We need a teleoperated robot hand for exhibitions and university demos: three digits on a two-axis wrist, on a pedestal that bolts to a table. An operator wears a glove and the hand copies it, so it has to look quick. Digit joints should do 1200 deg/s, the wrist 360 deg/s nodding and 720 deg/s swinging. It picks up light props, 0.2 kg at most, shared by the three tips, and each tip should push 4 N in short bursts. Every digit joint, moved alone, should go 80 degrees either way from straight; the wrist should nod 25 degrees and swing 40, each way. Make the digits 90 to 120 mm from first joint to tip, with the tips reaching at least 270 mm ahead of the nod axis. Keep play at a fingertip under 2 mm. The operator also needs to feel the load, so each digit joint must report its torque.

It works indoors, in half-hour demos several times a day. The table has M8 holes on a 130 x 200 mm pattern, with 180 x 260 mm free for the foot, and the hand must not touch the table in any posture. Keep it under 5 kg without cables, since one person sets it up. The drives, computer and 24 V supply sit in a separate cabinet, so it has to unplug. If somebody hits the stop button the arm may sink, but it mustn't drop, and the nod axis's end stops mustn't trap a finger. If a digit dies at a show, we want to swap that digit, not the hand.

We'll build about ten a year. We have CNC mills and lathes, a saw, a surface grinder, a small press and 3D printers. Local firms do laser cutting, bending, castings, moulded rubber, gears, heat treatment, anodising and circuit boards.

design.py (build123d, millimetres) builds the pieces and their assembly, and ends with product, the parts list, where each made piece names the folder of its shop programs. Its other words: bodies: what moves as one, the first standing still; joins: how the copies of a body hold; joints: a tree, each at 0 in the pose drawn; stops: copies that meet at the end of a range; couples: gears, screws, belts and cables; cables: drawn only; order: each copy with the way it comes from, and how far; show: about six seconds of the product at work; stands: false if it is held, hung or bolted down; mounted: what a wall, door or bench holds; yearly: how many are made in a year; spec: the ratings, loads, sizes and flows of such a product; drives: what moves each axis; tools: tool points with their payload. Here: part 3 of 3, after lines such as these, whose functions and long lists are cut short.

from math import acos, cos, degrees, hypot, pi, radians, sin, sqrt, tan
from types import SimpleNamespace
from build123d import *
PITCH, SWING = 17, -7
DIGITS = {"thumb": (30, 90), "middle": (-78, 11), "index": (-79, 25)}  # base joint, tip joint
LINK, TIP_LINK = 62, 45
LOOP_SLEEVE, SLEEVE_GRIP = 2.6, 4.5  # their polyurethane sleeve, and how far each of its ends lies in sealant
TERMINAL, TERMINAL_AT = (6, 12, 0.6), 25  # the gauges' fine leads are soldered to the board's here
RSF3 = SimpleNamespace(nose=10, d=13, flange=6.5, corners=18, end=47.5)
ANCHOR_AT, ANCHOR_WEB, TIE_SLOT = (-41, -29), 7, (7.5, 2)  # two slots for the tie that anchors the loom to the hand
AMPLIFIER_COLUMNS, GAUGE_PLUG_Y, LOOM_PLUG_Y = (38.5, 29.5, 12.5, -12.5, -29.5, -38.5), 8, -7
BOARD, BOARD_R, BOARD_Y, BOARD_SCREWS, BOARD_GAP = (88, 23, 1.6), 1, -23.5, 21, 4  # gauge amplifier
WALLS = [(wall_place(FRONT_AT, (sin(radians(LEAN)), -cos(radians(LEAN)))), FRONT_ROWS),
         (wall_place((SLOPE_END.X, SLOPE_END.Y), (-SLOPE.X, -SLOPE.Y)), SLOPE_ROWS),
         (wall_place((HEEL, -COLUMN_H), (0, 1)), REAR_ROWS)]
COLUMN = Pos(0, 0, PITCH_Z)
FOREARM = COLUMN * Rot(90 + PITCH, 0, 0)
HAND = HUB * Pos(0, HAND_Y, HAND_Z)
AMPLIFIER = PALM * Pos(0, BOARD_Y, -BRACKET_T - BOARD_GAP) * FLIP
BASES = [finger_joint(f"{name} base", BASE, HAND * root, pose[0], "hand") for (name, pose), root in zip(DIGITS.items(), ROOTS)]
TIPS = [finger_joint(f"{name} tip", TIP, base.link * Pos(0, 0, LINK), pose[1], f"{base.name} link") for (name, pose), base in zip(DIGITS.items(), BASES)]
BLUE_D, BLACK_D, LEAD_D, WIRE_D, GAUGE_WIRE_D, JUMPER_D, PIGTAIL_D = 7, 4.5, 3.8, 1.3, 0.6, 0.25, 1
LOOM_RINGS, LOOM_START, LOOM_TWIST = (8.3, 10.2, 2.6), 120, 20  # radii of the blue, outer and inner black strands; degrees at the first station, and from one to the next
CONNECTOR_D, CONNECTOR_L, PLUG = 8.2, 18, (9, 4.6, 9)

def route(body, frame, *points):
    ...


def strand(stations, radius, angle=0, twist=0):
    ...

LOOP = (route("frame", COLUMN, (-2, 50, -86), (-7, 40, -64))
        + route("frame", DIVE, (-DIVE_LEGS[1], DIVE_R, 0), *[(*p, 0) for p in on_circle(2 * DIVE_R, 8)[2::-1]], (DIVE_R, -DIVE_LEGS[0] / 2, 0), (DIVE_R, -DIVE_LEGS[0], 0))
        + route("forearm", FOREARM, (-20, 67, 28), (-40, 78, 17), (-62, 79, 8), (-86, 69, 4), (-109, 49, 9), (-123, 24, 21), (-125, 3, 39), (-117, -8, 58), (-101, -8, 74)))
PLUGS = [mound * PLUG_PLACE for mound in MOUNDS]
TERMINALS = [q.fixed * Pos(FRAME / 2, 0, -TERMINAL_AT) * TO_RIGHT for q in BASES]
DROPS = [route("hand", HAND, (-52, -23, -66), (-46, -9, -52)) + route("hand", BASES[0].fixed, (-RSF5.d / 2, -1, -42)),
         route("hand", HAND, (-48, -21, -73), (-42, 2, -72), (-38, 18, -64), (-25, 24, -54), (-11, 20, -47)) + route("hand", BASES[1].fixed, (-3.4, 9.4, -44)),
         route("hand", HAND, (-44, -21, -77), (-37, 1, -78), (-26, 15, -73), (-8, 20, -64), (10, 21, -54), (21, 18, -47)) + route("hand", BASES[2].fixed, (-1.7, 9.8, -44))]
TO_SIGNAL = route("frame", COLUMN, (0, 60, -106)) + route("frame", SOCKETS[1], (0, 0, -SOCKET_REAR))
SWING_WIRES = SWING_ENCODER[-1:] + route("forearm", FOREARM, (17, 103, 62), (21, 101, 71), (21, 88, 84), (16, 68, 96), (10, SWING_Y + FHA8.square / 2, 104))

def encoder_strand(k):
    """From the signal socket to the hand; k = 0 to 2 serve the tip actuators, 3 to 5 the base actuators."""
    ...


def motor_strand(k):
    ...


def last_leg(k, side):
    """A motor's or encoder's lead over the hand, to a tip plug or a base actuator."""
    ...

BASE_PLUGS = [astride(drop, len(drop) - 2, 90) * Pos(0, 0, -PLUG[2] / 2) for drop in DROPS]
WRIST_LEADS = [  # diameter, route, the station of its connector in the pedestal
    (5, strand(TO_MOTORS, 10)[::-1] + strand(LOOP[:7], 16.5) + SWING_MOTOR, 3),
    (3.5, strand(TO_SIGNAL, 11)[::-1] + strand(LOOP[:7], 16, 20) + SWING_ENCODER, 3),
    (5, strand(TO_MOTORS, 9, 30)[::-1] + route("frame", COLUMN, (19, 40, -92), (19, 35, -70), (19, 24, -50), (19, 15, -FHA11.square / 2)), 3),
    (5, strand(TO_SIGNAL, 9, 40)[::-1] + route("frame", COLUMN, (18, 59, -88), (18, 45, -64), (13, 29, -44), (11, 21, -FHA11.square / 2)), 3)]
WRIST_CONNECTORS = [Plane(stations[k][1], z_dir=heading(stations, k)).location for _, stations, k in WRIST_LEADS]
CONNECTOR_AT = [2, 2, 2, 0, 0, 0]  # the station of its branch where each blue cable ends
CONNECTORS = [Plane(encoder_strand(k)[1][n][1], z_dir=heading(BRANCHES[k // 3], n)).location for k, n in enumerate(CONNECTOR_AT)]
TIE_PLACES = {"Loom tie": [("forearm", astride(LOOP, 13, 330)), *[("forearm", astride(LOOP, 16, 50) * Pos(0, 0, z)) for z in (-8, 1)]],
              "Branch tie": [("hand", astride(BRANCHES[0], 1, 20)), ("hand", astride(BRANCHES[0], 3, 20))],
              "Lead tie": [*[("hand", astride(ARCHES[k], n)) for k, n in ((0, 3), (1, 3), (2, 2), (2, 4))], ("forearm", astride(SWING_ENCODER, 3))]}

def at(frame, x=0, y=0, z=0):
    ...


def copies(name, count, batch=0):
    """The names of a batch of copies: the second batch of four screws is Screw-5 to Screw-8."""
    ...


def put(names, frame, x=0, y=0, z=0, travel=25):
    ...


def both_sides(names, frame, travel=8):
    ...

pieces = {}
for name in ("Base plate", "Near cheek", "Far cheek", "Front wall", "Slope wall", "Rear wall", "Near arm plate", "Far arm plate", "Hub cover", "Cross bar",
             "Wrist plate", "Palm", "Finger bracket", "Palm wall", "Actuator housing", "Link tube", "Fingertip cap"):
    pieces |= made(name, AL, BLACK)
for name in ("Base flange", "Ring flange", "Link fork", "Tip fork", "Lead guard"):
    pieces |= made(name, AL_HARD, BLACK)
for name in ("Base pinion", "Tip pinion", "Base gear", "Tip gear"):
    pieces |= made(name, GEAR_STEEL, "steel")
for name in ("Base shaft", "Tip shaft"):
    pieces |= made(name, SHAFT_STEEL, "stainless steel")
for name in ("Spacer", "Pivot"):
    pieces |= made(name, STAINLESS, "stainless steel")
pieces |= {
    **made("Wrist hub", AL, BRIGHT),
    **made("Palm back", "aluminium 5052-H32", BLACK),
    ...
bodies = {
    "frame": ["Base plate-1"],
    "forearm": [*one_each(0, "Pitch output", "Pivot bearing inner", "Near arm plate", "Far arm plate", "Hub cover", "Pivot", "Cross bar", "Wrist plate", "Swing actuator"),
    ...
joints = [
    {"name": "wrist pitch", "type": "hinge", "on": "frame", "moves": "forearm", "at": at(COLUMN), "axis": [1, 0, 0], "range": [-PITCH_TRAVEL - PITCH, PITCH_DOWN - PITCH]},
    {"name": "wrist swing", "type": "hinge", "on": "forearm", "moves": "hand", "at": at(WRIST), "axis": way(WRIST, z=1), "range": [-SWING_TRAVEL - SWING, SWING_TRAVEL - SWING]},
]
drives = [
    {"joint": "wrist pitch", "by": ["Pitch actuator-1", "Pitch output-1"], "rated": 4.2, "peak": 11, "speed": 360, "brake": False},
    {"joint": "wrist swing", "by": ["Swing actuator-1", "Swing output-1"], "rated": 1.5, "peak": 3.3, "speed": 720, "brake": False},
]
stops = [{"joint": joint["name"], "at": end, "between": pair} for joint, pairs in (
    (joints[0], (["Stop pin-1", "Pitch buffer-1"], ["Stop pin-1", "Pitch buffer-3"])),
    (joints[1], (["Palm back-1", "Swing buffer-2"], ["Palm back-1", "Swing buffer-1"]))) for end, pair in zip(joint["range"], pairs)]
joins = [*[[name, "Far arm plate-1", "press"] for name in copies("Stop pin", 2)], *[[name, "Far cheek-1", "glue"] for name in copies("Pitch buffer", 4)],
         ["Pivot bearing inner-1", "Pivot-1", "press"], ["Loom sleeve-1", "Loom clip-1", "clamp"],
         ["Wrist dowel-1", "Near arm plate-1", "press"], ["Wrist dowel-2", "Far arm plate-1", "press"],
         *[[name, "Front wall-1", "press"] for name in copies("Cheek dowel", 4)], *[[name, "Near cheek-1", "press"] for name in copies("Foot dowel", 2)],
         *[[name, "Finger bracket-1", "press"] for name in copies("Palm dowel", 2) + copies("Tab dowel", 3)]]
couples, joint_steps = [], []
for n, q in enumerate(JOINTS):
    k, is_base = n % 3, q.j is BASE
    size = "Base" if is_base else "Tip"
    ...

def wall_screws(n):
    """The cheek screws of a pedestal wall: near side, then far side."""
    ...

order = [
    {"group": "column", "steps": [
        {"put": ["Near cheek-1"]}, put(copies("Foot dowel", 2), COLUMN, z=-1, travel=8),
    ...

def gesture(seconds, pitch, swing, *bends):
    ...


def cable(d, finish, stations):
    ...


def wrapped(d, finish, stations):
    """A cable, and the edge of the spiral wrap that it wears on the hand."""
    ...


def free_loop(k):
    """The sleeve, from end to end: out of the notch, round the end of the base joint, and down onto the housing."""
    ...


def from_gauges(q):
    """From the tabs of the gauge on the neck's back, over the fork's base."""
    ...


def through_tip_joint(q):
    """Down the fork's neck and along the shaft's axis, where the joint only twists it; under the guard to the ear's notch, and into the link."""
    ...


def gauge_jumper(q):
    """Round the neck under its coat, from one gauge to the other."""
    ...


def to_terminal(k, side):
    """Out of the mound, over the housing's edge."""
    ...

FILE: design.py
def to_amplifier(k, side):
    x = AMPLIFIER_COLUMNS[2 * k + (side > 0)]
    return (route("hand", TERMINALS[k], (1.5, side * 3, TERMINAL[2] + PIGTAIL_D / 2), (8, side * 2 - 4, 2.5)) + route("hand", BASES[k].fixed, (10, side - 12, -40))
            + route("hand", AMPLIFIER, (x, GAUGE_PLUG_Y, 9), (x, GAUGE_PLUG_Y, 5), (x, GAUGE_PLUG_Y, BOARD[2])))


BLUE, SHEATH, WRAP = "#44588a rubber", "black rubber", "black plastic"
cables = []
for k, (connector, n) in enumerate(zip(CONNECTORS, CONNECTOR_AT)):
    loop, branch = encoder_strand(k)
    body = branch[n][0]
    bodies[body].append(f"Encoder connector-{k + 1}")
    cables += [cable(BLUE_D, BLUE, loop + branch[:n] + route(body, connector, (0, 0, -CONNECTOR_L / 2))),
               *wrapped(LEAD_D, WRAP, route(body, connector, (0, 0, CONNECTOR_L / 2)) + branch[n + 1:] + last_leg(k, 1)),
               *wrapped(BLACK_D, SHEATH, motor_strand(k) + last_leg(k, -1))]
for k, (base, tip, plug) in enumerate(zip(BASES, TIPS, PLUGS)):
    tube, loop = f"{base.name} link", free_loop(k)
    base_gauge = from_gauges(base)[:3] + route(tube, base.link, (0.3, 4.6, 8.4), (2.2, 5.6, 10.2))
    tip_gauge = from_gauges(tip) + through_tip_joint(tip) + route(tube, base.link, (5.2, 5.6, 26), (2.6, 6.8, 18), (2, 6.7, 13.5), (3, 6.4, 11.5))
    cables += [cable(WIRE_D, "yellow plastic", route(tube, tip.fixed, (0.8, 5.4, -RSF3.end)) + route(tube, base.link, (2.1, 5.6, 11.3)) + loop + route("hand", plug, (0, -1.6, 0))),
               cable(LOOP_SLEEVE, SHEATH, loop),
               cable(GAUGE_WIRE_D, "green plastic", base_gauge + strand(loop, 0.95, 150)[:-1] + to_terminal(k, -1)),
               cable(GAUGE_WIRE_D, WRAP, tip_gauge + strand(loop, 0.95, -150)[:-1] + to_terminal(k, 1)),
               *[cable(JUMPER_D, WRAP, gauge_jumper(q)) for q in (base, tip)],
               *[cable(PIGTAIL_D, WRAP, to_amplifier(k, side)) for side in (-1, 1)],
               cable(LEAD_D, WRAP, route("hand", BASE_PLUGS[k], (0, 0, PLUG[2])) + DROPS[k][-1:])]
for (d, stations, k), connector in zip(WRIST_LEADS, WRIST_CONNECTORS):
    before, after = (route("frame", connector, (0, 0, s * CONNECTOR_L / 2)) for s in (-1, 1))
    cables += [cable(d, SHEATH, stations[:k] + before), cable(d, SHEATH, after + stations[k + 1:])]
cables += [
    *[cable(WIRE_D, f"{colour} plastic", strand(SWING_WIRES, 0.75, 120 * n, 30)) for n, colour in enumerate(("red", "yellow", "green"))],  # the swing encoder's wires
    cable(PIGTAIL_D, "green plastic", route("hand", BASE_PLUGS[1], (0, 0, PLUG[2])) + route("hand", BASES[1].fixed, (-3, 20, -38), (2, 20, -35)) + route("hand", PLUGS[1], (0, PLUG[1] / 2, 6))),  # screen wire
    cable(LEAD_D, WRAP, TO_SIGNAL[::-1] + strand(LOOP, LOOM_RINGS[1], LOOM_START + 210, LOOM_TWIST) + route("forearm", FOREARM, (-76, -5, 100))
          + route("hand", HAND, (-54, -72, -74), (-48, -69, -58), (-41, -54, -53), (*ANCHOR_AT, -55.1), (-33, -18.5, -53), (-20, -17, -52), (-6, -24, -47)) + route("hand", AMPLIFIER, (0, LOOM_PLUG_Y, BOARD[2]))),
]
bodies["hand"] += [*copies("Tip plug", 3), *copies("Base plug", 3), "Anchor tie-1"]
joins += [["Anchor tie-1", "Palm back-1", "tie"], ["Sleeve tie-1", "Loom sleeve-1", "tie"]]
for name, places in TIE_PLACES.items():
    for copy, (body, _) in zip(copies(name, len(places)), places):
        bodies[body].append(copy)
# The pedestal stays open at the back until the loom is in: the rear wall comes with the loom on its sockets, and the slope wall, a service cover, goes on last.
order += [{"group": "socket wall", "steps": [{"put": ["Rear wall-1"]}, put(["Motor socket-1", "Signal socket-1"], COLUMN, y=1), put(copies("Socket screw", 8), COLUMN, y=1)]},
          {"put": ["Loom sleeve-1"], "in_place": "threaded"}, put(["Loom clip-1"], COLUMN, y=1, travel=100), put(["Clip screw-1"], COLUMN, x=1, travel=65),
          put(["@socket wall"], COLUMN, y=1), *both_sides(wall_screws(2), COLUMN, 25),
          *[put([name], WALLS[1][0], z=1, travel=50) for name in (f"Wrist connector-{n}" for n in (3, 1, 2, 4))], put(["Slope wall-1"], WALLS[1][0], z=1), *both_sides(wall_screws(1), COLUMN, 25),
          put(copies("Base plug", 3), HAND, y=1), put(copies("Encoder connector", 6), HAND, x=-1),
          {"put": ["Anchor tie-1"], "in_place": "tied"}, {"put": ["Sleeve tie-1"], "in_place": "tied"}]
order += [{"put": [copy], "in_place": "tied"} for name, places in TIE_PLACES.items() for copy in copies(name, len(places))]

product = {
    "name": "Three-digit teleoperated robot hand with wrist and pedestal",
    "yearly": 10,
    "pieces": pieces,
    "bodies": bodies,
    "joins": joins,
    "joints": joints,
    "stops": stops,
    "couples": couples,
    "drives": drives,
    "tools": [{"on": f"Fingertip cap-{k + 1}", "at": at(q.link, z=TIP_LINK), "payload_kg": 0.07} for k, q in enumerate(TIPS)],  # 0.2 kg shared by three tips
    # Supply: the cabinet's 24 V 25 A unit feeds eight servo drives through a fuse each and the stop button's contactor, which cuts them all; its two fused 5 V units stay on.
    # Motor socket (7.5 A contacts), one drive and one black three-phase cable each: pitch 5.6 A and swing 3.3 A peak on 0.75 mm2;
    #   three base motors, 2.3 A, on 0.3 mm2; three tip motors, 1.5 A, on 0.3 mm2 to the tip plugs and, in bursts, 0.05 mm2 from there. The screens bond the frame to earth.
    # When the contactor drops, its break contacts (10 A) short the phases of both wrist motors, which then brake: the forearm sinks at about 25 degrees a second onto its buffer.
    # Signal socket, 5 V 2 A unit: six finger encoders (blue cables, 0.05 A each) and two wrist encoders (0.2 A each), to their drives' encoder inputs.
    # Signal socket, linear 5 V 0.2 A unit: the amplifier board (0.07 A) on one nine-core cable; the computer reads its six outputs against its reference, and tares them after homing.
    #   Four wires run from each bridge to its terminal (AWG 38) and on to the board (AWG 32). Rated torque gives 0.09 V at a tip joint and 0.27 V at a base joint.
    # Held up by an obstacle, the swing drive falls back to its rated torque: 25 N sideways at a fingertip, and 145 N on a base bearing.
    # No axis has a holding brake or a fan. The encoders are incremental: at power-up each axis creeps, at low current, to its end and back to the next index pulse.
    #   The wrist's ends are its buffers; a digit's are where its cap, bent back, touches the ring flange, and then where its tube lies on the palm.
    "cables": cables,
    "order": order,
    "show": [
        gesture(1, -10, 0, (-70, -15), (-70, -15), (-70, -15)),
        gesture(0.8, 28, 0, (-25, 20), (-25, 20), (-25, 20)),
        gesture(0.7, 28, 0, (45, 70), (45, 70), (45, 70)),
        gesture(1, -25, 40, (45, 70), (45, 70), (45, 70)),
        gesture(1, 0, -40, (45, 70), (45, 70), (-80, 0)),
        gesture(0.6, 0, -20, (45, 70), (-80, 0), (-80, 0)),
        gesture(0.9, PITCH, SWING, *DIGITS.values()),
    ],
    "stands": False,
    "mounted": ["Base plate-1"],
    "spec": {"grams": 4100, "volts": 24},  # the mass is an estimate: hand 0.9 kg, forearm 0.85, pedestal 1.35, base plate 1; without cables
}
